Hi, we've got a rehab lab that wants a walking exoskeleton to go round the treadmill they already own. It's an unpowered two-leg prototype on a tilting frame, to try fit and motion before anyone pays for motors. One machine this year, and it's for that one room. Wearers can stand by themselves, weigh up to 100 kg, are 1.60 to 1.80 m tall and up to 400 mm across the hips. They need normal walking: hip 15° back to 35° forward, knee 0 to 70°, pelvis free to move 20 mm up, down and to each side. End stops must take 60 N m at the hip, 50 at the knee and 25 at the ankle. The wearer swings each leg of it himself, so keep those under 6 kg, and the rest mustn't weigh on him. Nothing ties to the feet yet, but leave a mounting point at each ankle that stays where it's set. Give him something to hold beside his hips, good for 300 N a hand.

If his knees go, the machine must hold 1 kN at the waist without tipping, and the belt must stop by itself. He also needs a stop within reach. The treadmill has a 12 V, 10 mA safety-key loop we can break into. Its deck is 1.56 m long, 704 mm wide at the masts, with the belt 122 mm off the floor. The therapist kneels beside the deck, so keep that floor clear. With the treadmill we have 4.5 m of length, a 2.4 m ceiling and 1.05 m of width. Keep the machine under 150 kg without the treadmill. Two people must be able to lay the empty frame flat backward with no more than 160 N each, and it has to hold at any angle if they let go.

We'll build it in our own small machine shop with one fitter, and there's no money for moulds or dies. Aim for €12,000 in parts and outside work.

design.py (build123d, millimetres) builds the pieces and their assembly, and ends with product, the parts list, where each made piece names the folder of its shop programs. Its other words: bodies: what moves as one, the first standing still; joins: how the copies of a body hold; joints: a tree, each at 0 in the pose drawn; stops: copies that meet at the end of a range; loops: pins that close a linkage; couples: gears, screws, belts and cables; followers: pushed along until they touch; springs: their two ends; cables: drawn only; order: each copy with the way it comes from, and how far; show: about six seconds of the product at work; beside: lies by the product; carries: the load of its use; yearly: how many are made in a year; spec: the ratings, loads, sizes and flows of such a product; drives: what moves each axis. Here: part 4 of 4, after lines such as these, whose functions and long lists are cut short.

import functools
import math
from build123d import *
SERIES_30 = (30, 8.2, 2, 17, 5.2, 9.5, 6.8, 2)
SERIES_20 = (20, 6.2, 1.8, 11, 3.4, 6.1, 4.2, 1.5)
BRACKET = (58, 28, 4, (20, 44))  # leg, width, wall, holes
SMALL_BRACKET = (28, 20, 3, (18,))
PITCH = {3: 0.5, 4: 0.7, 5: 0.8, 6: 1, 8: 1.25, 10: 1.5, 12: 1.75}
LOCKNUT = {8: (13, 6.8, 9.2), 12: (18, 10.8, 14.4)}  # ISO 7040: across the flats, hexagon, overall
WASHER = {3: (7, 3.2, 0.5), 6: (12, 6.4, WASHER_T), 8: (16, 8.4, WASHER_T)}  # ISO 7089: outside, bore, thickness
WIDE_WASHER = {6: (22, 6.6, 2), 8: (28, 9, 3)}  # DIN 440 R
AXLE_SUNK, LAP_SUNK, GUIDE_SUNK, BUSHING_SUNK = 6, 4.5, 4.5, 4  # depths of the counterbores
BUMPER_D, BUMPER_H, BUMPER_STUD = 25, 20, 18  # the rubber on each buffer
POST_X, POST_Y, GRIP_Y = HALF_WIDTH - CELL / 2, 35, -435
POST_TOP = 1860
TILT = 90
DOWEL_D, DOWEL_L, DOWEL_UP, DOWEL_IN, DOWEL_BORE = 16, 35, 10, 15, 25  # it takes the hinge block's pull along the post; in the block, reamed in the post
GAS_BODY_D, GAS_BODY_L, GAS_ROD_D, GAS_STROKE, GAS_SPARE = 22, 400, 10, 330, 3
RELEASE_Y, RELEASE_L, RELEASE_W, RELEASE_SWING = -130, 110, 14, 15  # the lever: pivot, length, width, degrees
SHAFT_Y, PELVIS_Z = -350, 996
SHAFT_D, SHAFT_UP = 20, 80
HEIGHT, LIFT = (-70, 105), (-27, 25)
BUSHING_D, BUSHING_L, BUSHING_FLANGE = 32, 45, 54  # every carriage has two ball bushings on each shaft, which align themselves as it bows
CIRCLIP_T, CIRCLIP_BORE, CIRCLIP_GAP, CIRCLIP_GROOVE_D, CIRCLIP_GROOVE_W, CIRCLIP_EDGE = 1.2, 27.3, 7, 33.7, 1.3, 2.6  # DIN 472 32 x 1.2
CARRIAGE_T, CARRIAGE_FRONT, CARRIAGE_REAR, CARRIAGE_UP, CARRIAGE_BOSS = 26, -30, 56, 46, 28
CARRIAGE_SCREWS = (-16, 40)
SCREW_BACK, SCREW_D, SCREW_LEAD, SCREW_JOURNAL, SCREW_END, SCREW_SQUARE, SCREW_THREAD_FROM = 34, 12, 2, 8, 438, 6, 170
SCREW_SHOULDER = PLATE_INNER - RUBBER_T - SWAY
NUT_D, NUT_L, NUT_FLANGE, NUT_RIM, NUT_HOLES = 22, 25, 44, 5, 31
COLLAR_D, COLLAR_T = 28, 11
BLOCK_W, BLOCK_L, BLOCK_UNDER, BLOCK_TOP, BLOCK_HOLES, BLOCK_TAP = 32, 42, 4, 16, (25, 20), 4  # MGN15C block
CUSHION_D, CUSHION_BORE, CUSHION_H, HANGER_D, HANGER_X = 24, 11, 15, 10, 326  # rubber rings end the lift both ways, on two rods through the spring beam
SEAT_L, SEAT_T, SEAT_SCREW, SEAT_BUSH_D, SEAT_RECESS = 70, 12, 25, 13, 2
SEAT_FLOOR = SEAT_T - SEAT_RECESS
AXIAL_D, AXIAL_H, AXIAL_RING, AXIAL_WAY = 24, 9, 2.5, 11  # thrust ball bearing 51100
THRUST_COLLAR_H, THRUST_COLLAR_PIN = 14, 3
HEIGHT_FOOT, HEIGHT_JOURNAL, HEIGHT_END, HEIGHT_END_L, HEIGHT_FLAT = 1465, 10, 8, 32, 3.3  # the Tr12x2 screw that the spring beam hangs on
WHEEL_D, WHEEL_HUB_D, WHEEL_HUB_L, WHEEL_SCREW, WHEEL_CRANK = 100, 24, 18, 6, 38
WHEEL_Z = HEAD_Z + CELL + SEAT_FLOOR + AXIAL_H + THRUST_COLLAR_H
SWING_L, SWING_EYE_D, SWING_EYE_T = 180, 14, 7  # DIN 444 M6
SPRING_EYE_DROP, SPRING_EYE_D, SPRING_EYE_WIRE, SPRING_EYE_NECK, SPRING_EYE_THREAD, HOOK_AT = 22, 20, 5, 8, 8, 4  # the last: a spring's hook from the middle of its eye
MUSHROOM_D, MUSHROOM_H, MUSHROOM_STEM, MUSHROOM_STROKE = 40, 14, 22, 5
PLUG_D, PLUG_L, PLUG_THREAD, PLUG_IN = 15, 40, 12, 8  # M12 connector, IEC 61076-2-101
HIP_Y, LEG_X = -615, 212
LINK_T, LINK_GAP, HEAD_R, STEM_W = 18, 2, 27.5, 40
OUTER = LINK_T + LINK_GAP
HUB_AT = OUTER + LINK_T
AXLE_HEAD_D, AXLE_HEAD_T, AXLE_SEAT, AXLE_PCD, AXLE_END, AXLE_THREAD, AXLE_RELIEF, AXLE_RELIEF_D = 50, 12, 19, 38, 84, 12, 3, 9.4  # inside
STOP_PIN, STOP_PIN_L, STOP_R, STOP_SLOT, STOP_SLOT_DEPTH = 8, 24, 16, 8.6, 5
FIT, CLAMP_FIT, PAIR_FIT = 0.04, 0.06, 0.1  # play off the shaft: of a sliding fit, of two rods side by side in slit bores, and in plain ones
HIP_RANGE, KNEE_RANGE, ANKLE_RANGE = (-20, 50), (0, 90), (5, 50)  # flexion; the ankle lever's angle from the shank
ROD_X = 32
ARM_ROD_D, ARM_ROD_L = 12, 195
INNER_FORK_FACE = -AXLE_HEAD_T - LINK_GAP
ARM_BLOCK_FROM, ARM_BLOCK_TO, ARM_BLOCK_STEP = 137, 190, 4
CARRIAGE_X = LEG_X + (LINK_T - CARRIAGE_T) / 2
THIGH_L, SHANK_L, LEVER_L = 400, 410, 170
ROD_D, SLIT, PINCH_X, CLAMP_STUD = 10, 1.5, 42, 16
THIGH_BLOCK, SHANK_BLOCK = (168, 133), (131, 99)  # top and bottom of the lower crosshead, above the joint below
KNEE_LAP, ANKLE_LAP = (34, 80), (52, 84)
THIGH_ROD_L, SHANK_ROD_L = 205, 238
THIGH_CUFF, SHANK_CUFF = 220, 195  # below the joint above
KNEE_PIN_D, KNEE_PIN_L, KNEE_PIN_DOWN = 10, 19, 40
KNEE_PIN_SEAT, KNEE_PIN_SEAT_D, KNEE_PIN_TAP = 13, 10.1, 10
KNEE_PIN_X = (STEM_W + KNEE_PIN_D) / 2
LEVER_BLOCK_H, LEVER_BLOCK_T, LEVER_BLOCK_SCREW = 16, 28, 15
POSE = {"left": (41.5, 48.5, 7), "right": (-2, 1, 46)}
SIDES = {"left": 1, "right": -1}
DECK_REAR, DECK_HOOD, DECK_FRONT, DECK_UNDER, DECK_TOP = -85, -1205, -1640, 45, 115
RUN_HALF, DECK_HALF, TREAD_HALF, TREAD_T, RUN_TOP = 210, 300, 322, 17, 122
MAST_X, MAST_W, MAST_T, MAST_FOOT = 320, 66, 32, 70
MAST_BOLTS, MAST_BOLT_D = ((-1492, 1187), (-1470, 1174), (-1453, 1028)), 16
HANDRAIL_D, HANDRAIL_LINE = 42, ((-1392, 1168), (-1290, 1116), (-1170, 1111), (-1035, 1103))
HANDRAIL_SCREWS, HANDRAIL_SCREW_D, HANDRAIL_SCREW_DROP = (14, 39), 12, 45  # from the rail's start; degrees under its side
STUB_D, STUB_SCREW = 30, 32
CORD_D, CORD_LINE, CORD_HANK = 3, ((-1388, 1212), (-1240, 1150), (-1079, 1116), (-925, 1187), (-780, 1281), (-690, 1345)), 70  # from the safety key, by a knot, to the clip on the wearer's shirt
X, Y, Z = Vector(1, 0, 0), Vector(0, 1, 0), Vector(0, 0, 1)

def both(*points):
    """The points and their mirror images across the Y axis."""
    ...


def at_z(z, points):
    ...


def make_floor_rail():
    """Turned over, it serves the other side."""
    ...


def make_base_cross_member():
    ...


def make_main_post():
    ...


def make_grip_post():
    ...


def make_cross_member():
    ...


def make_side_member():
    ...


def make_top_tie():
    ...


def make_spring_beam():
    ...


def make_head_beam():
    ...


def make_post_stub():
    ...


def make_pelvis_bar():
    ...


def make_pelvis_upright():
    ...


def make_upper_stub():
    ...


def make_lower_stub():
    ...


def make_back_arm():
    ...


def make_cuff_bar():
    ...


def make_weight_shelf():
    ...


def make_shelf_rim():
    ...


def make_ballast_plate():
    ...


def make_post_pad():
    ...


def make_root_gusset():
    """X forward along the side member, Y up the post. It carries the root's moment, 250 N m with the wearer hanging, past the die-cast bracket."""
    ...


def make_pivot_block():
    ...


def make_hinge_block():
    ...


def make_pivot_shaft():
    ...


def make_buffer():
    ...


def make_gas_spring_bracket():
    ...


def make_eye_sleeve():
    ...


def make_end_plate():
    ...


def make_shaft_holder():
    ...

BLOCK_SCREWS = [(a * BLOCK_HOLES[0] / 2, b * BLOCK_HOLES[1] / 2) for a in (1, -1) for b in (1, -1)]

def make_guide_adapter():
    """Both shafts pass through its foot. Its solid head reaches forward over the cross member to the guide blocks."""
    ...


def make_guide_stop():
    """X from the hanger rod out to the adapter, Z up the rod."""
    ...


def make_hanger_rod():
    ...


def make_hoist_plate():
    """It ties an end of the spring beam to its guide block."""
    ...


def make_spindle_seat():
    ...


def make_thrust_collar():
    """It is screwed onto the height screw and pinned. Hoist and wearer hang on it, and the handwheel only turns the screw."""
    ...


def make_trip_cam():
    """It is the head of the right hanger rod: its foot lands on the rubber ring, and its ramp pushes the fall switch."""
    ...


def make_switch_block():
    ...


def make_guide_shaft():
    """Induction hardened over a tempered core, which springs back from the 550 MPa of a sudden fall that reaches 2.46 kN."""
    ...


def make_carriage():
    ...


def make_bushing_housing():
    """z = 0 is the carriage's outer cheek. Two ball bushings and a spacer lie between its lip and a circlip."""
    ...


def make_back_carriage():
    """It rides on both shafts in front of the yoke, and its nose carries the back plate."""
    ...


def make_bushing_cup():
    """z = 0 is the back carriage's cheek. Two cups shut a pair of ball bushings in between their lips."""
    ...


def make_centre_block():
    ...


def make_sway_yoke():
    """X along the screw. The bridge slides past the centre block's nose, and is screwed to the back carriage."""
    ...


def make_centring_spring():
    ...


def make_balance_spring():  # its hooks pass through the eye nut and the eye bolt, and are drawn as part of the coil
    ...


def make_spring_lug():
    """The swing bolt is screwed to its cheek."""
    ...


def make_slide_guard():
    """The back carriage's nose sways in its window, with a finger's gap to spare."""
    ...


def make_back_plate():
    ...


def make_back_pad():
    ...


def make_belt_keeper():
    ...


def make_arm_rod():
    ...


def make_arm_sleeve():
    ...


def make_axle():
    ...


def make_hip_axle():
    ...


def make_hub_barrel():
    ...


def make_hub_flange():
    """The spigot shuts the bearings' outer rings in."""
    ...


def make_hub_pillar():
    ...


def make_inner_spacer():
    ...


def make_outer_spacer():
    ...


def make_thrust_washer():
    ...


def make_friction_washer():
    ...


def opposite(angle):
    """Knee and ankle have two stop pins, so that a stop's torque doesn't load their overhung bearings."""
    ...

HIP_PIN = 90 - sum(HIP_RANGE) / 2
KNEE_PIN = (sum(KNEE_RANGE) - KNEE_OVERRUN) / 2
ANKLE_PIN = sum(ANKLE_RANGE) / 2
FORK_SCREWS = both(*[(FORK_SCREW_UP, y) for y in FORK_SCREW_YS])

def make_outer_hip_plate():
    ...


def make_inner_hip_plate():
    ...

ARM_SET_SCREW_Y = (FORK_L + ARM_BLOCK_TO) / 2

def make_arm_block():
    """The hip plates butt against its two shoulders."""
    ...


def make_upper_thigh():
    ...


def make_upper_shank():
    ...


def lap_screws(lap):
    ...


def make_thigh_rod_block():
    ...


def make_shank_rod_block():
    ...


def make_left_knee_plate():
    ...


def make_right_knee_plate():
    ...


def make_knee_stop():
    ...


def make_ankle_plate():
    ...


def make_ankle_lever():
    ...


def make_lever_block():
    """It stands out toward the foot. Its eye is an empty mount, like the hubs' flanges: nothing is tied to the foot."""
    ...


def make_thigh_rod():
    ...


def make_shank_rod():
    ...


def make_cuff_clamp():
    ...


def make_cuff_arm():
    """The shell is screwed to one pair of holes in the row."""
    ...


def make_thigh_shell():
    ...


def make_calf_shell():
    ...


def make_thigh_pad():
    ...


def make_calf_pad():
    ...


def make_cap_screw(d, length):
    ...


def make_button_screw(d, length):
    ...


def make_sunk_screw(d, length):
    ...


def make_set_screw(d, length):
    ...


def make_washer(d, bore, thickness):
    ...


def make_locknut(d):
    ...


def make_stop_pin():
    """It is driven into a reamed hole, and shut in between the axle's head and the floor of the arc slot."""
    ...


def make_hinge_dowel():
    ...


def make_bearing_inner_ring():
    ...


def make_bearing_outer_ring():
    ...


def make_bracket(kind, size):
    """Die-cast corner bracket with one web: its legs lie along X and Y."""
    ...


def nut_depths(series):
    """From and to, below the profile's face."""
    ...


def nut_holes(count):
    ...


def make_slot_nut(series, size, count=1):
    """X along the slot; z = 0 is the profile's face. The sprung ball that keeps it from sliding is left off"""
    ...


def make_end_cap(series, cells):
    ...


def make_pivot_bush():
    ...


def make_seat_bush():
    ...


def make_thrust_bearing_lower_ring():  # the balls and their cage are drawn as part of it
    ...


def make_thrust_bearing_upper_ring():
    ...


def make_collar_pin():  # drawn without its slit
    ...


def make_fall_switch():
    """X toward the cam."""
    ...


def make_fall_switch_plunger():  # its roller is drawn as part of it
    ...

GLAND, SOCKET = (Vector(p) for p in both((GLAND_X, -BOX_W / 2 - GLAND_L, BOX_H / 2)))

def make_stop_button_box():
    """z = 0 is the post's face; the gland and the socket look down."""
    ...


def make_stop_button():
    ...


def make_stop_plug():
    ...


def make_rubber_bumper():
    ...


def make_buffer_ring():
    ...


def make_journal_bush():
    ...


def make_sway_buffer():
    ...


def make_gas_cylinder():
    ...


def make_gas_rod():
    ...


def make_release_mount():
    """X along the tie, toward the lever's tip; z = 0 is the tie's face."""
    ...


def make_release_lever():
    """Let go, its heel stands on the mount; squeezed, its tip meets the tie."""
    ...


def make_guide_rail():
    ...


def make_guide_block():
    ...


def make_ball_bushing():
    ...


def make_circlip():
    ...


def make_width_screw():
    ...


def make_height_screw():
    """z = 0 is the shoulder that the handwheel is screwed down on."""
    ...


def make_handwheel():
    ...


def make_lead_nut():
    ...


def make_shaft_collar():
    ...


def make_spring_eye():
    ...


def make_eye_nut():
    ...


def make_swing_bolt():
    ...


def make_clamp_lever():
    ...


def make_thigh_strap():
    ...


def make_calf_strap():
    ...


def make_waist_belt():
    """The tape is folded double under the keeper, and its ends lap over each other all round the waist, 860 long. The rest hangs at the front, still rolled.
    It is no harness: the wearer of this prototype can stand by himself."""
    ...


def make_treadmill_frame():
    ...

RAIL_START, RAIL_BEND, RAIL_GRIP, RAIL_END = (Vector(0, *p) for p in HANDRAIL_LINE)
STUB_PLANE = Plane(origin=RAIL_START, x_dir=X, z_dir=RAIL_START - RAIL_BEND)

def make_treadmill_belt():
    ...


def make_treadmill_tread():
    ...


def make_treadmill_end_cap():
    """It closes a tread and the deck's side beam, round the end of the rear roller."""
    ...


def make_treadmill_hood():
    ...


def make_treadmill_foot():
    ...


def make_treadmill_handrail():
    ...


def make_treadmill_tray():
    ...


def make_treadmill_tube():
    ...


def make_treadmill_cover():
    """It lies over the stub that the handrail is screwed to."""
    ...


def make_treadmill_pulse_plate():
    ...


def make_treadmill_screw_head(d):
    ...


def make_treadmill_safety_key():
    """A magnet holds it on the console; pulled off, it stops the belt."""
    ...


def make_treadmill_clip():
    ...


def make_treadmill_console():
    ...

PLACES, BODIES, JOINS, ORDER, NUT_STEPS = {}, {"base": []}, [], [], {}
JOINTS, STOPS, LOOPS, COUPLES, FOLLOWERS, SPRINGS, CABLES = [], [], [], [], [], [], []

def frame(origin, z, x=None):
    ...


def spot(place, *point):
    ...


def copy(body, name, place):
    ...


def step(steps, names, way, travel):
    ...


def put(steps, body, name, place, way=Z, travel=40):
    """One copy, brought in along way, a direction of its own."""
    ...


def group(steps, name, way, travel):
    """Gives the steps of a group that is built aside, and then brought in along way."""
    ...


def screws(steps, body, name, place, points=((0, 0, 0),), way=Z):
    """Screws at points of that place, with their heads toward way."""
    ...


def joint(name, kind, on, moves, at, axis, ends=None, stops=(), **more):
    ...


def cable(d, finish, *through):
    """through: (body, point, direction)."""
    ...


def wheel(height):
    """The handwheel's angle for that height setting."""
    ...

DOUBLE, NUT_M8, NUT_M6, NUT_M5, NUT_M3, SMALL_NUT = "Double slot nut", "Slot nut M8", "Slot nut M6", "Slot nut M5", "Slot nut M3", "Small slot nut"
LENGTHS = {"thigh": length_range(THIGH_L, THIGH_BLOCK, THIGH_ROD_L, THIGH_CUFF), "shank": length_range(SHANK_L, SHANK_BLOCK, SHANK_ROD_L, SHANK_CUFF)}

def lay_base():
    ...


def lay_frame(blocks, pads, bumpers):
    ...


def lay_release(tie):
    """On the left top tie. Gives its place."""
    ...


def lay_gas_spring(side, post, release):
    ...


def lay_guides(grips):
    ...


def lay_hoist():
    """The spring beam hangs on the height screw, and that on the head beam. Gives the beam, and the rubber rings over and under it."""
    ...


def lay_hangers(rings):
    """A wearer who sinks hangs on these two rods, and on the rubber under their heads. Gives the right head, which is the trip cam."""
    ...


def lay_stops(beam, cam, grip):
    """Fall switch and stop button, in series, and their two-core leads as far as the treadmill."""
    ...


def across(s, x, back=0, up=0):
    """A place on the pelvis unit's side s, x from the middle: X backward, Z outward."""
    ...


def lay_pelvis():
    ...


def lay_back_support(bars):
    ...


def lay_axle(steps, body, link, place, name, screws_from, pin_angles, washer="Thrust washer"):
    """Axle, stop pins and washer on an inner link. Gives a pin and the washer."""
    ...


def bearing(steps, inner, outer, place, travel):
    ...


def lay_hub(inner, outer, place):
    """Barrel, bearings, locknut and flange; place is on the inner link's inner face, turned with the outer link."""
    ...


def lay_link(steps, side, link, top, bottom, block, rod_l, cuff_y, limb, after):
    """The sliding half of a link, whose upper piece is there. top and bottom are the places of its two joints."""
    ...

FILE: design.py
def lay_leg(side, last):
    s, (swing, flexion, lever_angle) = SIDES[side], POSE[side]
    carriage, thigh, knee_end, shank, ankle_end, foot = (f"{side} {n}" for n in ("carriage", "thigh", "lower thigh", "shank", "lower shank", "ankle lever"))
    hip = frame((s * LEG_X, HIP_Y, PELVIS_Z), s * X, s * Y)
    arm, top = hip * Rot(0, 0, -s * 90), hip * Rot(0, 0, -s * swing)
    knee = top * Pos(0, -THIGH_L)
    shin = knee * Rot(0, 0, s * flexion)
    ankle = shin * Pos(0, -SHANK_L)
    lever, outward = ankle * Rot(0, 0, s * lever_angle), Pos(0, 0, OUTER)

    for k in (1, -1):
        put(ORDER, carriage, "Arm rod", arm * frame((k * ROD_X, ARM_BLOCK_FROM, LINK_T / 2), Y), -Z, ARM_ROD_L)
        put(ORDER, carriage, "Arm sleeve", arm * frame((k * ROD_X, ARM_BLOCK_TO, LINK_T / 2), Y), -Z, ARM_ROD_L)
    screws(ORDER, carriage, "Black screw M6x12", across(s, CARRIAGE_X), [(x, k * ROD_X, (CARRIAGE_T + ARM_ROD_D - PAIR_FIT) / 2 + 12) for x in CARRIAGE_SCREWS for k in (1, -1)])
    put(ORDER, carriage, "Arm block", arm, -Y, 80)
    for k in (1, -1):
        screws(ORDER, carriage, "Set screw M6x10", arm, [(k * (ROD_X + (ARM_ROD_D - PAIR_FIT) / 2 + 10), ARM_SET_SCREW_Y, LINK_T / 2)], k * X)

    steps = group(ORDER, f"{side} hip fork and thigh", -Y, 120)
    head = put(steps, thigh, "Upper thigh", top)
    hip_pin, _ = lay_axle(steps, thigh, head, top, "Hip axle", 45, [-s * HIP_PIN])
    lay_link(steps, side, "thigh", top, knee, THIGH_BLOCK, THIGH_ROD_L, THIGH_CUFF, "Thigh", last)
    plate = put(steps, knee_end, f"{side.title()} knee plate", knee)
    screws(steps, knee_end, "Black screw M4x12", knee, at_z(LINK_T - LAP_SUNK, lap_screws(KNEE_LAP)))
    knee_pin, _ = lay_axle(steps, knee_end, plate, knee, "Axle", 0, opposite(s * KNEE_PIN))
    knee_stop = put(steps, knee_end, "Knee stop", place := knee * Pos(-s * KNEE_PIN_X, -KNEE_PIN_DOWN, LINK_T - KNEE_PIN_SEAT), travel=20)
    screws(steps, knee_end, "Button screw M5x12", place, [(0, 0, KNEE_PIN_SEAT - LINK_T)], -Z)
    fork = put(steps, carriage, "Outer hip plate", arm * outward, travel=AXLE_END)
    bearing(steps, thigh, carriage, arm * frame((0, 0, INNER_FORK_FACE), -Z), 20)
    put(steps, carriage, "Inner hip plate", arm * Pos(0, 0, INNER_FORK_FACE), -Z, 20)
    screws(ORDER, carriage, "Screw M5x60", arm, at_z(HUB_AT - 4, FORK_SCREWS))
    lay_hub(thigh, carriage, arm)
    joint(f"{side} hip", "hinge", carriage, thigh, spot(hip, 0, 0, LINK_T), -X, [a - swing for a in HIP_RANGE], [(hip_pin, fork)] * 2, holds_by="load")  # hip and knee swing free: the wearer's leg holds them

    steps = group(ORDER, f"{side} shank", s * X, AXLE_END)
    head = put(steps, shank, "Upper shank", shin * outward)
    lay_link(steps, side, "shank", shin * outward, ankle * outward, SHANK_BLOCK, SHANK_ROD_L, SHANK_CUFF, "Calf", last)
    plate = put(steps, ankle_end, "Ankle plate", ankle * outward, -Z)
    screws(steps, ankle_end, "Black screw M4x12", ankle * outward, at_z(LAP_SUNK, lap_screws(ANKLE_LAP)), -Z)
    lay_hub(knee_end, shank, shin)
    joint(f"{side} knee", "hinge", knee_end, shank, spot(knee, 0, 0, LINK_T), X, [a - flexion for a in KNEE_RANGE], ((knee_stop, head), (knee_pin, head)), holds_by="load")

    steps = group(ORDER, f"{side} ankle lever", -s * X, AXLE_END)
    crank = put(steps, foot, "Ankle lever", lever)
    ankle_pin, felt = lay_axle(steps, foot, crank, lever, "Axle", 0, opposite(-s * ANKLE_PIN), "Friction washer")
    put(steps, foot, "Lever block", tip := lever * frame((0, LEVER_L, LINK_T), Y, X))
    screws(steps, foot, "Screw M4x20", tip, both((LEVER_BLOCK_SCREW, LINK_T / 2, LEVER_BLOCK_H - LAP_SUNK)))
    lay_hub(foot, ankle_end, ankle)
    joint(f"{side} ankle", "hinge", ankle_end, foot, spot(ankle, 0, 0, LINK_T), X, [a - lever_angle for a in ANKLE_RANGE], [(ankle_pin, plate)] * 2, holds_by=[felt, plate])


def lay_treadmill():
    names = [copy("base", f"Treadmill {name}", Pos()) for name in ("frame", "belt", "hood", "console", "tube", "safety key")]
    for s in (1, -1):
        names += [copy("base", f"Treadmill {name}", Pos(s * (TREAD_HALF + RUN_HALF) / 2, 0, 0)) for name in ("tread", "end cap")]
        names += [copy("base", "Treadmill foot", Pos(s * (DECK_HALF - 15), DECK_REAR - 205, 0))]
        names += [copy("base", f"Treadmill {name}", Pos(s * MAST_X, 0, 0)) for name in ("handrail", "tray", "cover", "pulse plate")]
        names += [copy("base", "Treadmill bolt", frame((s * (MAST_X + MAST_T / 2), y, z), s * X)) for y, z in MAST_BOLTS]
        out = (s * X).rotate(Axis((0, 0, 0), STUB_PLANE.z_dir), -s * HANDRAIL_SCREW_DROP)
        names += [copy("base", "Treadmill screw", frame(RAIL_START + s * MAST_X * X - STUB_PLANE.z_dir * along + out * HANDRAIL_D / 2, out)) for along in HANDRAIL_SCREWS]
        names += [copy("base", "Treadmill screw", Pos(s * MAST_X, 0, 0) * STUB_PLANE.location * frame((0, -STUB_D / 2, STUB_SCREW), -Y))]
    step(ORDER, [*names, copy("base", "Treadmill clip", Pos())], -Y, 1200)
    cord = [Vector(0, *p) for p in CORD_LINE]
    cable(CORD_D, "red fabric", *[("base", p, cord[min(k + 1, len(cord) - 1)] - cord[max(k - 1, 0)]) for k, p in enumerate(cord)])
    cable(4 * CORD_D, "red fabric", ("base", cord[2], -Z), ("base", cord[2] - Z * CORD_HANK, -Z))  # the spare cord, wound into a hank
    return names


def lay_out():
    posts, grips, ties = lay_frame(*lay_base())
    release = lay_release(ties[1])
    for side, s in SIDES.items():
        lay_gas_spring(side, posts[s], release)
    lay_guides(grips)
    (beam, rings), bars = lay_hoist(), lay_pelvis()
    lay_stops(beam, lay_hangers(rings), grips[-1])
    lay_back_support(bars)
    cuffs = []
    for side in SIDES:
        lay_leg(side, cuffs)
    ORDER.extend(cuffs)
    return lay_treadmill()


TREADMILL = lay_out()

if __name__ == "__main__":
    assembly = Compound(children=[
        *[place * make_floor_rail() for place in PLACES["Floor rail"]],  # Floor rail
        *[place * make_base_cross_member() for place in PLACES["Base cross member"]],  # Base cross member
        *[place * make_main_post() for place in PLACES["Main post"]],  # Main post
        *[place * make_grip_post() for place in PLACES["Grip post"]],  # Grip post
        *[place * make_cross_member() for place in PLACES["Cross member"]],  # Cross member
        *[place * make_side_member() for place in PLACES["Side member"]],  # Side member
        *[place * make_top_tie() for place in PLACES["Top tie"]],  # Top tie
        *[place * make_spring_beam() for place in PLACES["Spring beam"]],  # Spring beam
        *[place * make_head_beam() for place in PLACES["Head beam"]],  # Head beam
        *[place * make_post_stub() for place in PLACES["Post stub"]],  # Post stub
        *[place * make_pelvis_bar() for place in PLACES["Pelvis bar"]],  # Pelvis bar
        *[place * make_pelvis_upright() for place in PLACES["Pelvis upright"]],  # Pelvis upright
        *[place * make_upper_stub() for place in PLACES["Upper stub"]],  # Upper stub
        *[place * make_lower_stub() for place in PLACES["Lower stub"]],  # Lower stub
        *[place * make_back_arm() for place in PLACES["Back arm"]],  # Back arm
        *[place * make_cuff_bar() for place in PLACES["Cuff bar"]],  # Cuff bar
        *[place * make_pivot_block() for place in PLACES["Pivot block"]],  # Pivot block
        *[place * make_hinge_block() for place in PLACES["Hinge block"]],  # Hinge block
        *[place * make_gas_spring_bracket() for place in PLACES["Gas spring bracket"]],  # Gas spring bracket
        *[place * make_end_plate() for place in PLACES["End plate"]],  # End plate
        *[place * make_shaft_holder() for place in PLACES["Shaft holder"]],  # Shaft holder
        *[place * make_guide_adapter() for place in PLACES["Guide adapter"]],  # Guide adapter
        *[place * make_hoist_plate() for place in PLACES["Hoist plate"]],  # Hoist plate
        *[place * make_spindle_seat() for place in PLACES["Spindle seat"]],  # Spindle seat
        *[place * make_guide_stop() for place in PLACES["Guide stop"]],  # Guide stop
        *[place * make_carriage() for place in PLACES["Carriage"]],  # Carriage
        *[place * make_back_carriage() for place in PLACES["Back carriage"]],  # Back carriage
        *[place * make_centre_block() for place in PLACES["Centre block"]],  # Centre block
        *[place * make_spring_lug() for place in PLACES["Spring lug"]],  # Spring lug
        *[place * make_arm_block() for place in PLACES["Arm block"]],  # Arm block
        *[place * make_outer_hip_plate() for place in PLACES["Outer hip plate"]],  # Outer hip plate
        *[place * make_inner_hip_plate() for place in PLACES["Inner hip plate"]],  # Inner hip plate
        *[place * make_upper_thigh() for place in PLACES["Upper thigh"]],  # Upper thigh
        *[place * make_upper_shank() for place in PLACES["Upper shank"]],  # Upper shank
        *[place * make_thigh_rod_block() for place in PLACES["Thigh rod block"]],  # Thigh rod block
        *[place * make_shank_rod_block() for place in PLACES["Shank rod block"]],  # Shank rod block
        *[place * make_left_knee_plate() for place in PLACES["Left knee plate"]],  # Left knee plate
        *[place * make_right_knee_plate() for place in PLACES["Right knee plate"]],  # Right knee plate
        *[place * make_ankle_lever() for place in PLACES["Ankle lever"]],  # Ankle lever
        *[place * make_lever_block() for place in PLACES["Lever block"]],  # Lever block
        *[place * make_cuff_clamp() for place in PLACES["Cuff clamp"]],  # Cuff clamp
        *[place * make_cuff_arm() for place in PLACES["Cuff arm"]],  # Cuff arm
        *[place * make_hub_barrel() for place in PLACES["Hub barrel"]],  # Hub barrel
        *[place * make_outer_spacer() for place in PLACES["Outer spacer"]],  # Outer spacer
        *[place * make_ankle_plate() for place in PLACES["Ankle plate"]],  # Ankle plate
        *[place * make_weight_shelf() for place in PLACES["Weight shelf"]],  # Weight shelf
        *[place * make_shelf_rim() for place in PLACES["Shelf rim"]],  # Shelf rim
        *[place * make_ballast_plate() for place in PLACES["Ballast plate"]],  # Ballast plate
        *[place * make_pivot_shaft() for place in PLACES["Pivot shaft"]],  # Pivot shaft
        *[place * make_guide_shaft() for place in PLACES["Guide shaft"]],  # Guide shaft
        *[place * make_buffer() for place in PLACES["Buffer"]],  # Buffer
        *[place * make_sway_yoke() for place in PLACES["Sway yoke"]],  # Sway yoke

        *[place * make_hub_flange() for place in PLACES["Hub flange"]],  # Hub flange
        *[place * make_thrust_washer() for place in PLACES["Thrust washer"]],  # Thrust washer
        *[place * make_friction_washer() for place in PLACES["Friction washer"]],  # Friction washer
        *[place * make_eye_sleeve() for place in PLACES["Eye sleeve"]],  # Eye sleeve
        *[place * make_axle() for place in PLACES["Axle"]],  # Axle
        *[place * make_hip_axle() for place in PLACES["Hip axle"]],  # Hip axle
        *[place * make_inner_spacer() for place in PLACES["Inner spacer"]],  # Inner spacer
        *[place * make_arm_rod() for place in PLACES["Arm rod"]],  # Arm rod
        *[place * make_arm_sleeve() for place in PLACES["Arm sleeve"]],  # Arm sleeve
        *[place * make_hanger_rod() for place in PLACES["Hanger rod"]],  # Hanger rod
        *[place * make_thigh_rod() for place in PLACES["Thigh rod"]],  # Thigh rod
        *[place * make_shank_rod() for place in PLACES["Shank rod"]],  # Shank rod
        *[place * make_hub_pillar() for place in PLACES["Hub pillar"]],  # Hub pillar
        *[place * make_knee_stop() for place in PLACES["Knee stop"]],  # Knee stop
        *[place * make_centring_spring() for place in PLACES["Centring spring"]],  # Centring spring
        *[place * make_balance_spring() for place in PLACES["Balance spring"]],  # Balance spring
        *[place * make_back_plate() for place in PLACES["Back plate"]],  # Back plate
        *[place * make_slide_guard() for place in PLACES["Slide guard"]],  # Slide guard
        *[place * make_belt_keeper() for place in PLACES["Belt keeper"]],  # Belt keeper
        *[place * make_thigh_shell() for place in PLACES["Thigh shell"]],  # Thigh shell
        *[place * make_calf_shell() for place in PLACES["Calf shell"]],  # Calf shell
        *[place * make_back_pad() for place in PLACES["Back pad"]],  # Back pad
        *[place * make_thigh_pad() for place in PLACES["Thigh pad"]],  # Thigh pad
        *[place * make_calf_pad() for place in PLACES["Calf pad"]],  # Calf pad
        *[place * make_sway_buffer() for place in PLACES["Sway buffer"]],  # Sway buffer
        *[place * make_post_pad() for place in PLACES["Post pad"]],  # Post pad
        *[place * make_root_gusset() for place in PLACES["Root gusset"]],  # Root gusset
        *[place * make_thrust_collar() for place in PLACES["Thrust collar"]],  # Thrust collar
        *[place * make_trip_cam() for place in PLACES["Trip cam"]],  # Trip cam
        *[place * make_switch_block() for place in PLACES["Switch block"]],  # Switch block
        *[place * make_bushing_cup() for place in PLACES["Bushing cup"]],  # Bushing cup
        *[place * make_bushing_housing() for place in PLACES["Bushing housing"]],  # Bushing housing
        *[place * make_buffer_ring() for place in PLACES["Buffer ring"]],  # Buffer ring
        *[place * make_bracket(BRACKET, 6) for place in PLACES["Corner bracket"]],  # Corner bracket
        *[place * make_slot_nut(SERIES_30, 6, 2) for place in PLACES["Double slot nut"]],  # Double slot nut
        *[place * make_end_cap(SERIES_30, 2) for place in PLACES["End cap"]],  # End cap
        *[place * make_end_cap(SERIES_30, 1) for place in PLACES["Square end cap"]],  # Square end cap
        *[place * make_slot_nut(SERIES_30, 8) for place in PLACES["Slot nut M8"]],  # Slot nut M8
        *[place * make_slot_nut(SERIES_30, 6) for place in PLACES["Slot nut M6"]],  # Slot nut M6
        *[place * make_pivot_bush() for place in PLACES["Pivot bush"]],  # Pivot bush
        *[place * make_hinge_dowel() for place in PLACES["Hinge dowel"]],  # Hinge dowel
        *[place * make_rubber_bumper() for place in PLACES["Rubber bumper"]],  # Rubber bumper
        *[place * make_spring_eye() for place in PLACES["Spring eye"]],  # Spring eye
        *[place * make_eye_nut() for place in PLACES["Eye nut"]],  # Eye nut
        *[place * make_swing_bolt() for place in PLACES["Swing bolt"]],  # Swing bolt
        *[place * make_gas_cylinder() for place in PLACES["Gas spring cylinder"]],  # Gas spring cylinder
        *[place * make_gas_rod() for place in PLACES["Gas spring rod"]],  # Gas spring rod
        *[place * make_release_mount() for place in PLACES["Release mount"]],  # Release mount
        *[place * make_release_lever() for place in PLACES["Release lever"]],  # Release lever
        *[place * make_washer(*WASHER[3]) for place in PLACES["Washer M3"]],  # Washer M3
        *[place * make_washer(*WASHER[6]) for place in PLACES["Washer M6"]],  # Washer M6
        *[place * make_washer(*WASHER[8]) for place in PLACES["Washer M8"]],  # Washer M8
        *[place * make_washer(*WIDE_WASHER[6]) for place in PLACES["Wide washer M6"]],  # Wide washer M6
        *[place * make_washer(*WIDE_WASHER[8]) for place in PLACES["Wide washer M8"]],  # Wide washer M8
        *[place * make_guide_rail() for place in PLACES["Guide rail"]],  # Guide rail
        *[place * make_guide_block() for place in PLACES["Guide block"]],  # Guide block
        *[place * make_height_screw() for place in PLACES["Height screw"]],  # Height screw
        *[place * make_lead_nut() for place in PLACES["Height nut"]],  # Height nut
        *[place * make_seat_bush() for place in PLACES["Seat bush"]],  # Seat bush
        *[place * make_thrust_bearing_lower_ring() for place in PLACES["Thrust bearing lower ring"]],  # Thrust bearing lower ring
        *[place * make_thrust_bearing_upper_ring() for place in PLACES["Thrust bearing upper ring"]],  # Thrust bearing upper ring
        *[place * make_collar_pin() for place in PLACES["Collar pin"]],  # Collar pin
        *[place * make_handwheel() for place in PLACES["Handwheel"]],  # Handwheel
        *[place * make_fall_switch() for place in PLACES["Fall switch"]],  # Fall switch
        *[place * make_fall_switch_plunger() for place in PLACES["Fall switch plunger"]],  # Fall switch plunger
        *[place * make_stop_button_box() for place in PLACES["Stop button box"]],  # Stop button box
        *[place * make_stop_button() for place in PLACES["Stop button"]],  # Stop button
        *[place * make_stop_plug() for place in PLACES["Stop plug"]],  # Stop plug
        *[place * make_slot_nut(SERIES_30, 3) for place in PLACES["Slot nut M3"]],  # Slot nut M3
        *[place * make_slot_nut(SERIES_30, 5) for place in PLACES["Slot nut M5"]],  # Slot nut M5
        *[place * make_bracket(SMALL_BRACKET, 5) for place in PLACES["Small bracket"]],  # Small bracket
        *[place * make_slot_nut(SERIES_20, 5) for place in PLACES["Small slot nut"]],  # Small slot nut
        *[place * make_width_screw() for place in PLACES["Width screw"]],  # Width screw
        *[place * make_shaft_collar() for place in PLACES["Shaft collar"]],  # Shaft collar
        *[place * make_lead_nut() for place in PLACES["Left width nut"]],  # Left width nut
        *[place * make_ball_bushing() for place in PLACES["Ball bushing"]],  # Ball bushing
        *[place * make_ball_bushing() for place in PLACES["Back bushing"]],  # Back bushing
        *[place * make_circlip() for place in PLACES["Circlip"]],  # Circlip
        *[place * make_lead_nut() for place in PLACES["Right width nut"]],  # Right width nut
        *[place * make_journal_bush() for place in PLACES["Journal bush"]],  # Journal bush
        *[place * make_waist_belt() for place in PLACES["Waist belt"]],  # Waist belt
        *[place * make_locknut(8) for place in PLACES["Locknut M8"]],  # Locknut M8
        *[place * make_stop_pin() for place in PLACES["Stop pin"]],  # Stop pin
        *[place * make_clamp_lever() for place in PLACES["Clamp lever"]],  # Clamp lever
        *[place * make_end_cap(SERIES_20, 1) for place in PLACES["Small end cap"]],  # Small end cap
        *[place * make_thigh_strap() for place in PLACES["Thigh strap"]],  # Thigh strap
        *[place * make_bearing_inner_ring() for place in PLACES["Bearing inner ring"]],  # Bearing inner ring
        *[place * make_bearing_outer_ring() for place in PLACES["Bearing outer ring"]],  # Bearing outer ring
        *[place * make_locknut(12) for place in PLACES["Locknut M12"]],  # Locknut M12
        *[place * make_calf_strap() for place in PLACES["Calf strap"]],  # Calf strap
        *[place * make_treadmill_frame() for place in PLACES["Treadmill frame"]],  # Treadmill frame
        *[place * make_treadmill_belt() for place in PLACES["Treadmill belt"]],  # Treadmill belt
        *[place * make_treadmill_hood() for place in PLACES["Treadmill hood"]],  # Treadmill hood
        *[place * make_treadmill_console() for place in PLACES["Treadmill console"]],  # Treadmill console
        *[place * make_treadmill_tread() for place in PLACES["Treadmill tread"]],  # Treadmill tread
        *[place * make_treadmill_end_cap() for place in PLACES["Treadmill end cap"]],  # Treadmill end cap
        *[place * make_treadmill_foot() for place in PLACES["Treadmill foot"]],  # Treadmill foot
        *[place * make_treadmill_handrail() for place in PLACES["Treadmill handrail"]],  # Treadmill handrail
        *[place * make_treadmill_tray() for place in PLACES["Treadmill tray"]],  # Treadmill tray
        *[place * make_treadmill_tube() for place in PLACES["Treadmill tube"]],  # Treadmill tube
        *[place * make_treadmill_cover() for place in PLACES["Treadmill cover"]],  # Treadmill cover
        *[place * make_treadmill_pulse_plate() for place in PLACES["Treadmill pulse plate"]],  # Treadmill pulse plate
        *[place * make_treadmill_safety_key() for place in PLACES["Treadmill safety key"]],  # Treadmill safety key
        *[place * make_treadmill_clip() for place in PLACES["Treadmill clip"]],  # Treadmill clip
        *[place * make_treadmill_screw_head(MAST_BOLT_D) for place in PLACES["Treadmill bolt"]],  # Treadmill bolt
        *[place * make_treadmill_screw_head(HANDRAIL_SCREW_D) for place in PLACES["Treadmill screw"]],  # Treadmill screw
        *[place * make_cap_screw(4, 12) for place in PLACES["Black screw M4x12"]],  # Black screw M4x12
        *[place * make_cap_screw(4, 60) for place in PLACES["Black screw M4x60"]],  # Black screw M4x60
        *[place * make_cap_screw(6, 12) for place in PLACES["Black screw M6x12"]],  # Black screw M6x12
        *[place * make_cap_screw(8, 12) for place in PLACES["Black screw M8x12"]],  # Black screw M8x12
        *[place * make_cap_screw(8, 30) for place in PLACES["Black screw M8x30"]],  # Black screw M8x30
        *[place * make_button_screw(4, 12) for place in PLACES["Button screw M4x12"]],  # Button screw M4x12
        *[place * make_button_screw(5, 12) for place in PLACES["Button screw M5x12"]],  # Button screw M5x12
        *[place * make_button_screw(5, 30) for place in PLACES["Button screw M5x30"]],  # Button screw M5x30
        *[place * make_button_screw(6, 10) for place in PLACES["Button screw M6x10"]],  # Button screw M6x10
        *[place * make_button_screw(6, 20) for place in PLACES["Button screw M6x20"]],  # Button screw M6x20
        *[place * make_cap_screw(3, 12) for place in PLACES["Screw M3x12"]],  # Screw M3x12
        *[place * make_cap_screw(3, 14) for place in PLACES["Screw M3x14"]],  # Screw M3x14
        *[place * make_cap_screw(4, 20) for place in PLACES["Screw M4x20"]],  # Screw M4x20
        *[place * make_cap_screw(4, 25) for place in PLACES["Screw M4x25"]],  # Screw M4x25
        *[place * make_cap_screw(5, 8) for place in PLACES["Screw M5x8"]],  # Screw M5x8
        *[place * make_cap_screw(5, 10) for place in PLACES["Screw M5x10"]],  # Screw M5x10
        *[place * make_cap_screw(5, 12) for place in PLACES["Screw M5x12"]],  # Screw M5x12
        *[place * make_cap_screw(5, 16) for place in PLACES["Screw M5x16"]],  # Screw M5x16
        *[place * make_cap_screw(5, 20) for place in PLACES["Screw M5x20"]],  # Screw M5x20
        *[place * make_cap_screw(5, 60) for place in PLACES["Screw M5x60"]],  # Screw M5x60
        *[place * make_cap_screw(6, 12) for place in PLACES["Screw M6x12"]],  # Screw M6x12
        *[place * make_cap_screw(6, 16) for place in PLACES["Screw M6x16"]],  # Screw M6x16
        *[place * make_cap_screw(6, 20) for place in PLACES["Screw M6x20"]],  # Screw M6x20
        *[place * make_cap_screw(6, 30) for place in PLACES["Screw M6x30"]],  # Screw M6x30
        *[place * make_cap_screw(6, 35) for place in PLACES["Screw M6x35"]],  # Screw M6x35
        *[place * make_cap_screw(6, 50) for place in PLACES["Screw M6x50"]],  # Screw M6x50
        *[place * make_cap_screw(6, 55) for place in PLACES["Screw M6x55"]],  # Screw M6x55
        *[place * make_cap_screw(8, 30) for place in PLACES["Screw M8x30"]],  # Screw M8x30
        *[place * make_cap_screw(8, 35) for place in PLACES["Screw M8x35"]],  # Screw M8x35
        *[place * make_cap_screw(8, 45) for place in PLACES["Screw M8x45"]],  # Screw M8x45
        *[place * make_cap_screw(8, 50) for place in PLACES["Screw M8x50"]],  # Screw M8x50
        *[place * make_cap_screw(8, 80) for place in PLACES["Screw M8x80"]],  # Screw M8x80
        *[place * make_set_screw(5, 8) for place in PLACES["Set screw M5x8"]],  # Set screw M5x8
        *[place * make_set_screw(6, 10) for place in PLACES["Set screw M6x10"]],  # Set screw M6x10
        *[place * make_set_screw(6, 25) for place in PLACES["Set screw M6x25"]],  # Set screw M6x25
        *[place * make_sunk_screw(6, 40) for place in PLACES["Sunk screw M6x40"]],  # Sunk screw M6x40
        *[place * make_sunk_screw(8, 30) for place in PLACES["Sunk screw M8x30"]],  # Sunk screw M8x30
    ])


def made(material, finish, *names):
    return {name: {"folder": name.lower().replace(" ", "_"), "material": material, "finish": finish} for name in names}


def bought(name, finish, grams=None, *threads, **more):
    return {"bought": name, "finish": finish, **({"grams": grams} if grams else {}), **({"threads": list(threads)} if threads else {}), **more}


def thread(male, d, start, end, pitch=None):
    return {"male": male, "d": d, "pitch": pitch or PITCH[d], "from": list(start), "to": list(end)}


def bought_nut(series, size, count=1):
    top, bottom = nut_depths(series)
    name = f"{'double ' * (count > 1)}T-slot nut M{size} with spring ball, for {series[0]} series profile"
    return bought(name, "zinc steel", None, *[thread(False, size, (x, 0, -top), (x, 0, -bottom)) for x in nut_holes(count)], material="steel")


def gait(left, right, **more):
    """Joint values for the angles (hip, knee, and ankle lever if it is given) of the two legs."""
    return {**{f"{side} {name}": angle - drawn for side, angles in zip(SIDES, (left, right)) for name, angle, drawn in zip(("hip", "knee", "ankle"), angles, POSE[side])}, **more}


def fitted(more):
    """Joint values for a wearer whose thighs and shanks are that much longer, and whose hips stand that much further out."""
    return {"width": 360 * more / SCREW_LEAD, **wheel(2 * more), **{f"{side} {link} length": more for side in SIDES for link in LENGTHS}}


STRIKE, STANCE, PUSH, SWING = (25, 5), (2, 8), (-15, 20), (20, 62)
SCREW_STANDARDS = {"Screw": "ISO4762", "Black screw": "ISO4762", "Button screw": "ISO7380", "Sunk screw": "ISO10642", "Set screw": "ISO4026"}
GAS_SPRING = f"locking gas spring {GAS_BODY_D}/{GAS_ROD_D}, stroke {GAS_STROKE}, 400 N, locking force 6500 N, damped to 50 mm/s both ways, with brake valve, release head and eyes"
RELEASE, GUIDE = "release lever for two locking gas springs, with return spring and twin Bowden cables", "linear guide MGN15 with three MGN15C blocks"
HOME_TREADMILL, THRUST_BEARING = "home treadmill with safety key", f"thrust ball bearing 51100, {HEIGHT_JOURNAL} x {AXIAL_D} x {AXIAL_H}"
FALL_SWITCH = "compact limit switch with sprung roller plunger, one positive-opening NC contact, 24 V 1 A, with two-core lead"
STOP_BUTTON = f"emergency stop station, latching mushroom {MUSHROOM_D}, one NC contact, 24 V 1 A, with cable gland and M12 socket"
TREADMILL_PARTS = {"frame": ("#9fb0c2 paint", 22000), "belt": ("#17171a plastic", 9000), "hood": ("#232328 plastic", 8000), "console": ("#8b939c plastic", 2500),
                   "tread": ("#44464f plastic", 780), "end cap": ("#33333a plastic", 120), "foot": ("black plastic", 100), "handrail": ("#2c2c30 plastic", 450), "tray": ("#4b4d58 plastic", 300),
                   "tube": ("#9fb0c2 paint", 450), "cover": ("#4b4d58 plastic", 15), "pulse plate": ("stainless steel", 10), "bolt": ("chrome", 4), "screw": ("chrome", 1.5),
                   "safety key": ("red plastic", 15), "clip": ("red plastic", 5)}

product = {
    "name": "Treadmill gait rehabilitation exoskeleton",
    "yearly": 1,  # a prototype
    "pieces": {
        **made("aluminium 6063-T6", "aluminium", "Floor rail", "Base cross member", "Main post", "Grip post", "Cross member", "Side member", "Post stub", "Pelvis bar",
               "Top tie", "Spring beam", "Head beam", "Pelvis upright", "Upper stub", "Lower stub", "Back arm", "Cuff bar"),
        **made("aluminium 6061-T6", "aluminium", "Pivot block", "Hinge block", "Gas spring bracket", "End plate", "Shaft holder", "Guide stop", "Carriage",
               "Guide adapter", "Hoist plate", "Spindle seat", "Back carriage", "Arm sleeve", "Root gusset", "Switch block", "Bushing cup", "Bushing housing", "Back plate", "Belt keeper",
               "Centre block", "Spring lug", "Arm block", "Outer hip plate", "Inner hip plate", "Upper thigh", "Upper shank", "Thigh rod block", "Shank rod block",
               "Left knee plate", "Right knee plate", "Ankle lever", "Lever block", "Cuff clamp", "Cuff arm", "Hub barrel", "Outer spacer"),
        **made("aluminium 6061-T6", "#3a3a40 paint", "Ankle plate"),
        **made("aluminium 6061-T6", "#e8e8e0 paint", "Hub flange"),
        **made("hardened shaft steel", "chrome", "Pivot shaft"),
        **made("stainless steel 303", "stainless steel", "Eye sleeve", "Inner spacer", "Thrust collar", "Trip cam"),
        **made("alloy steel 42CrMo4", "chrome", "Guide shaft", "Hanger rod", "Axle", "Hip axle", "Arm rod", "Thigh rod", "Shank rod"),  # from quenched and tempered bar
        **made("brass C360", "brass", "Hub pillar", "Knee stop"),
        **made("acetal (POM)", "white plastic", "Thrust washer"),
        **made("acetal (POM)", "black plastic", "Buffer", "Sway yoke"),
        **made("spring steel", "steel", "Centring spring", "Balance spring"),
        **made("mild steel S235", "zinc steel", "Weight shelf", "Shelf rim", "Ballast plate"),
        **made("aluminium 5052-H32", "aluminium", "Slide guard", "Thigh shell", "Calf shell"),
        **made("foam", "black foam", "Back pad", "Thigh pad", "Calf pad"),
        **made("rubber", "black rubber", "Sway buffer", "Post pad"),
        **made("felt", "grey felt", "Friction washer"),
        "Corner bracket": bought("die-cast corner bracket 58 x 58 x 28", "aluminium", material="aluminium"),
        "Small bracket": bought("die-cast corner bracket 28 x 28 x 20", "aluminium", material="aluminium"),
        DOUBLE: bought_nut(SERIES_30, 6, 2), NUT_M8: bought_nut(SERIES_30, 8), NUT_M6: bought_nut(SERIES_30, 6),
        NUT_M5: bought_nut(SERIES_30, 5), NUT_M3: bought_nut(SERIES_30, 3), SMALL_NUT: bought_nut(SERIES_20, 5),
        "End cap": bought("profile end cap 30 x 60", "black plastic", material="PA6"),  # the pegs of the caps hold by crush ribs, and are drawn plain
        "Square end cap": bought("profile end cap 30 x 30", "black plastic", material="PA6"),
        "Small end cap": bought("profile end cap 20 x 20", "black plastic", material="PA6"),
        "Pivot bush": bought("flanged bronze bush 20 x 24 x 25", "bronze", material="bronze"),
        "Journal bush": bought("bronze bush 8 x 12 x 8", "bronze", material="bronze"),
        "Seat bush": bought(f"bronze bush {HEIGHT_JOURNAL} x {SEAT_BUSH_D} x {SEAT_FLOOR}", "bronze", material="bronze"),
        "Thrust bearing lower ring": bought(THRUST_BEARING, "steel", 13),
        "Thrust bearing upper ring": bought(THRUST_BEARING, "steel", 7),
        "Collar pin": bought(f"spring pin ISO 8752 {THRUST_COLLAR_PIN} x {AXIAL_D - 2}", "blackened steel", material="spring steel"),
        "Fall switch": bought(FALL_SWITCH, "dark grey paint", 110),
        "Fall switch plunger": bought(FALL_SWITCH, "steel", 12),
        "Stop button box": bought(STOP_BUTTON, "yellow plastic", 160, thread(False, PLUG_THREAD, SOCKET, SOCKET + Y * (PLUG_IN + 3), 1)),
        "Stop button": bought(STOP_BUTTON, "red plastic", 25),
        "Stop plug": bought("keyed plug M12, two poles, moulded on 4 m of two-core lead 0.5 mm2", "black plastic", 15, thread(True, PLUG_THREAD, (0, 0, 0), (0, 0, -PLUG_IN), 1)),
        "Hinge dowel": bought(f"hardened dowel pin ISO 8734 {DOWEL_D} m6 x {DOWEL_L}", "steel", material="bearing steel 100Cr6"),
        "Rubber bumper": bought(f"rubber buffer {BUMPER_D} x {BUMPER_H} with steel stud M6 x {BUMPER_STUD}", "black rubber", 22, thread(True, 6, (0, 0, 0), (0, 0, -BUMPER_STUD))),
        "Buffer ring": bought(f"hollow rubber spring {CUSHION_D} x {CUSHION_BORE} x {CUSHION_H}, 70 Shore A", "black rubber", material="rubber"),
        "Gas spring cylinder": bought(GAS_SPRING, "black paint", 380),
        "Gas spring rod": bought(GAS_SPRING, "chrome", 280),
        "Release mount": bought(RELEASE, "black plastic", 30),
        "Release lever": bought(RELEASE, "black paint", 35),
        "Guide rail": bought(GUIDE, "steel", 580),
        "Guide block": bought(GUIDE, "steel", 59, *[thread(False, 3, (x, y, BLOCK_TOP), (x, y, BLOCK_TOP - BLOCK_TAP)) for x, y in BLOCK_SCREWS]),
        **{name: bought(f"self-aligning high-load linear ball bushing {SHAFT_D} x {BUSHING_D} x {BUSHING_L} with wipers, ten ball tracks, rated 4 kN", "steel", 70) for name in ("Ball bushing", "Back bushing")},
        "Circlip": bought(f"circlip DIN 472 {BUSHING_D} x {CIRCLIP_T}", "blackened steel", material="spring steel", flexible=True),  # drawn without its eyes
        "Width screw": bought("lead screw Tr12x2, right- and left-hand, with 8 mm journals", "steel", None,
                              *[thread(True, SCREW_D, (0, 0, s * SCREW_THREAD_FROM), (0, 0, s * SCREW_SHOULDER), SCREW_LEAD) for s in (1, -1)], material="steel"),
        **{f"{side} width nut": bought(f"flanged bronze nut Tr12x2, {hand}-hand", "bronze", None, thread(False, SCREW_D, (0, 0, NUT_RIM), (0, 0, -NUT_L), SCREW_LEAD), material="bronze")
           for side, hand in (("Left", "right"), ("Right", "left"))},
        "Height screw": bought("lead screw Tr12x2, one end machined for a pinned thrust collar and a handwheel", "steel", None,
                               thread(True, SCREW_D, (0, 0, POST_TOP - WHEEL_Z), (0, 0, HEIGHT_FOOT - WHEEL_Z), SCREW_LEAD), thread(True, HEIGHT_JOURNAL, (0, 0, 0), (0, 0, -THRUST_COLLAR_H)),
                               thread(True, HEIGHT_END, (0, 0, WHEEL_HUB_L - 3), (0, 0, HEIGHT_END_L)), material="steel"),
        "Height nut": bought("flanged bronze lifting nut Tr12x2", "bronze", None, thread(False, SCREW_D, (0, 0, NUT_RIM), (0, 0, -NUT_L), SCREW_LEAD), material="bronze"),
        "Handwheel": bought(f"disc handwheel {WHEEL_D} with revolving handle, bore {HEIGHT_END}", "black plastic", 130, thread(False, 5, (WHEEL_HUB_D / 2, 0, WHEEL_SCREW), (HEIGHT_END / 2, 0, WHEEL_SCREW))),
        "Shaft collar": bought(f"clamp collar {SCREW_D} x {COLLAR_D} x {COLLAR_T}", "steel", 38),  # drawn without its own screw
        "Spring eye": bought("small eye bolt M6 x 8 with collar", "zinc steel", 15, thread(True, 6, (0, 0, 0), (0, 0, -SPRING_EYE_THREAD))),
        "Eye nut": bought("small eye nut M6", "zinc steel", 15, thread(False, 6, (0, 0, 0), (0, 0, SPRING_EYE_THREAD + 1))),
        "Swing bolt": bought(f"swing bolt DIN 444 M6 x {SWING_L}", "zinc steel", None, thread(True, 6, (0, 0, SWING_EYE_D), (0, 0, SWING_L)), material="steel"),
        "Clamp lever": bought("adjustable clamp lever M5 x 16", "black plastic", 28, thread(True, 5, (0, 0, 0), (0, 0, -CLAMP_STUD))),
        "Bearing inner ring": {"bought": "BEARING 6002"},  # one sealed bearing, drawn as two rings without balls and seals
        "Bearing outer ring": {"bought": "BEARING 6002"},
        **{f"Locknut M{d}": {"bought": f"ISO7040 M{d}"} for d in LOCKNUT},
        "Stop pin": bought(f"hardened dowel pin ISO 8734 {STOP_PIN} m6 x {STOP_PIN_L}", "steel", material="bearing steel 100Cr6"),
        **{f"Washer M{d}": {"bought": f"ISO7089 M{d}"} for d in WASHER},
        **{f"Wide washer M{d}": bought(f"wide washer DIN 440 R for M{d}", "zinc steel", material="steel") for d in WIDE_WASHER},
        # The straps and the belt open at their hook-and-loop overlaps, whose two layers are drawn as one
        **{name: bought("hook-and-loop tape 40 mm, cut to length", "#1c1c20 fabric", grams, material="fabric") for name, grams in (("Thigh strap", 15), ("Calf strap", 10), ("Waist belt", 140))},
        # The treadmill is one bought machine that moves the wearer's feet; it is drawn solid, and its belt stands still
        **{f"Treadmill {name}": bought(HOME_TREADMILL, *look, prop=True) for name, look in TREADMILL_PARTS.items()},
        # The screws in the moving links and the set screws go in with threadlocker, which is not listed
        **{name: {"bought": f"{SCREW_STANDARDS[kind]} {size}", "finish": "blackened steel" if kind in ("Black screw", "Set screw") else "zinc steel"}
           for name in PLACES for kind, _, size in [name.rpartition(" ")] if kind in SCREW_STANDARDS},
    },
    "drives": [],  # unpowered: the wearer's legs and the treadmill move it
    "bodies": BODIES,
    "joins": JOINS,
    "joints": JOINTS,
    "stops": STOPS,
    "loops": LOOPS,
    "couples": COUPLES,
    "followers": FOLLOWERS,
    "springs": SPRINGS,
    # The only circuit is the treadmill's safety-key loop, 12 V and 10 mA from its own controller, led out through its front foot to a plug. Key, stop button and fall switch
    # lie in series: key, first core, button, switch, second core, controller. Opened anywhere, or unplugged, it stops the belt until that is started anew at the console.
    "cables": CABLES,  # the gas springs' two Bowden cables, the stop circuit's two leads, and the cord by which the wearer can pull the safety key
    "order": ORDER,
    "beside": TREADMILL,
    "carries": [{"on": ["Back plate-1"], "newtons": 1000}],  # the wearer, if his knees give way
    "show": [
        {"move": gait(STRIKE, PUSH, lift=-10, sway=0), "seconds": 0.6},
        {"move": gait(STANCE, SWING, lift=20, sway=18), "seconds": 0.6},
        {"move": gait(PUSH, STRIKE, lift=-10, sway=0), "seconds": 0.6},
        {"move": gait(SWING, STANCE, lift=20, sway=-18), "seconds": 0.6},
        {"move": gait(STRIKE, PUSH, lift=-10, sway=0), "seconds": 0.6},
        {"move": gait((*STANCE, 40), (*STANCE, 15), lift=0, lock=RELEASE_SWING, **fitted(30)), "seconds": 1},
        {"move": {"tilt": TILT, "lift": LIFT[1]}, "seconds": 1.3},
        {"move": {"tilt": 0, "lift": 0}, "seconds": 1.1},
        {"move": gait(*POSE.values(), lock=0, **fitted(0)), "seconds": 0.8},
    ],
    "spec": {
        "grams": 62000 + 73000,
        "loads": [  # a wearer of 100 kg
            *[{"joint": f"right {name}", "newton_metres": torque} for name, torque in (("hip", 60), ("knee", 50), ("ankle", 25))],
            {"on": "Grip post-1", "newtons": 300, "way": [0, 0, -1], "at": [POST_X, GRIP_Y, PELVIS_Z]},
        ],
    },
}
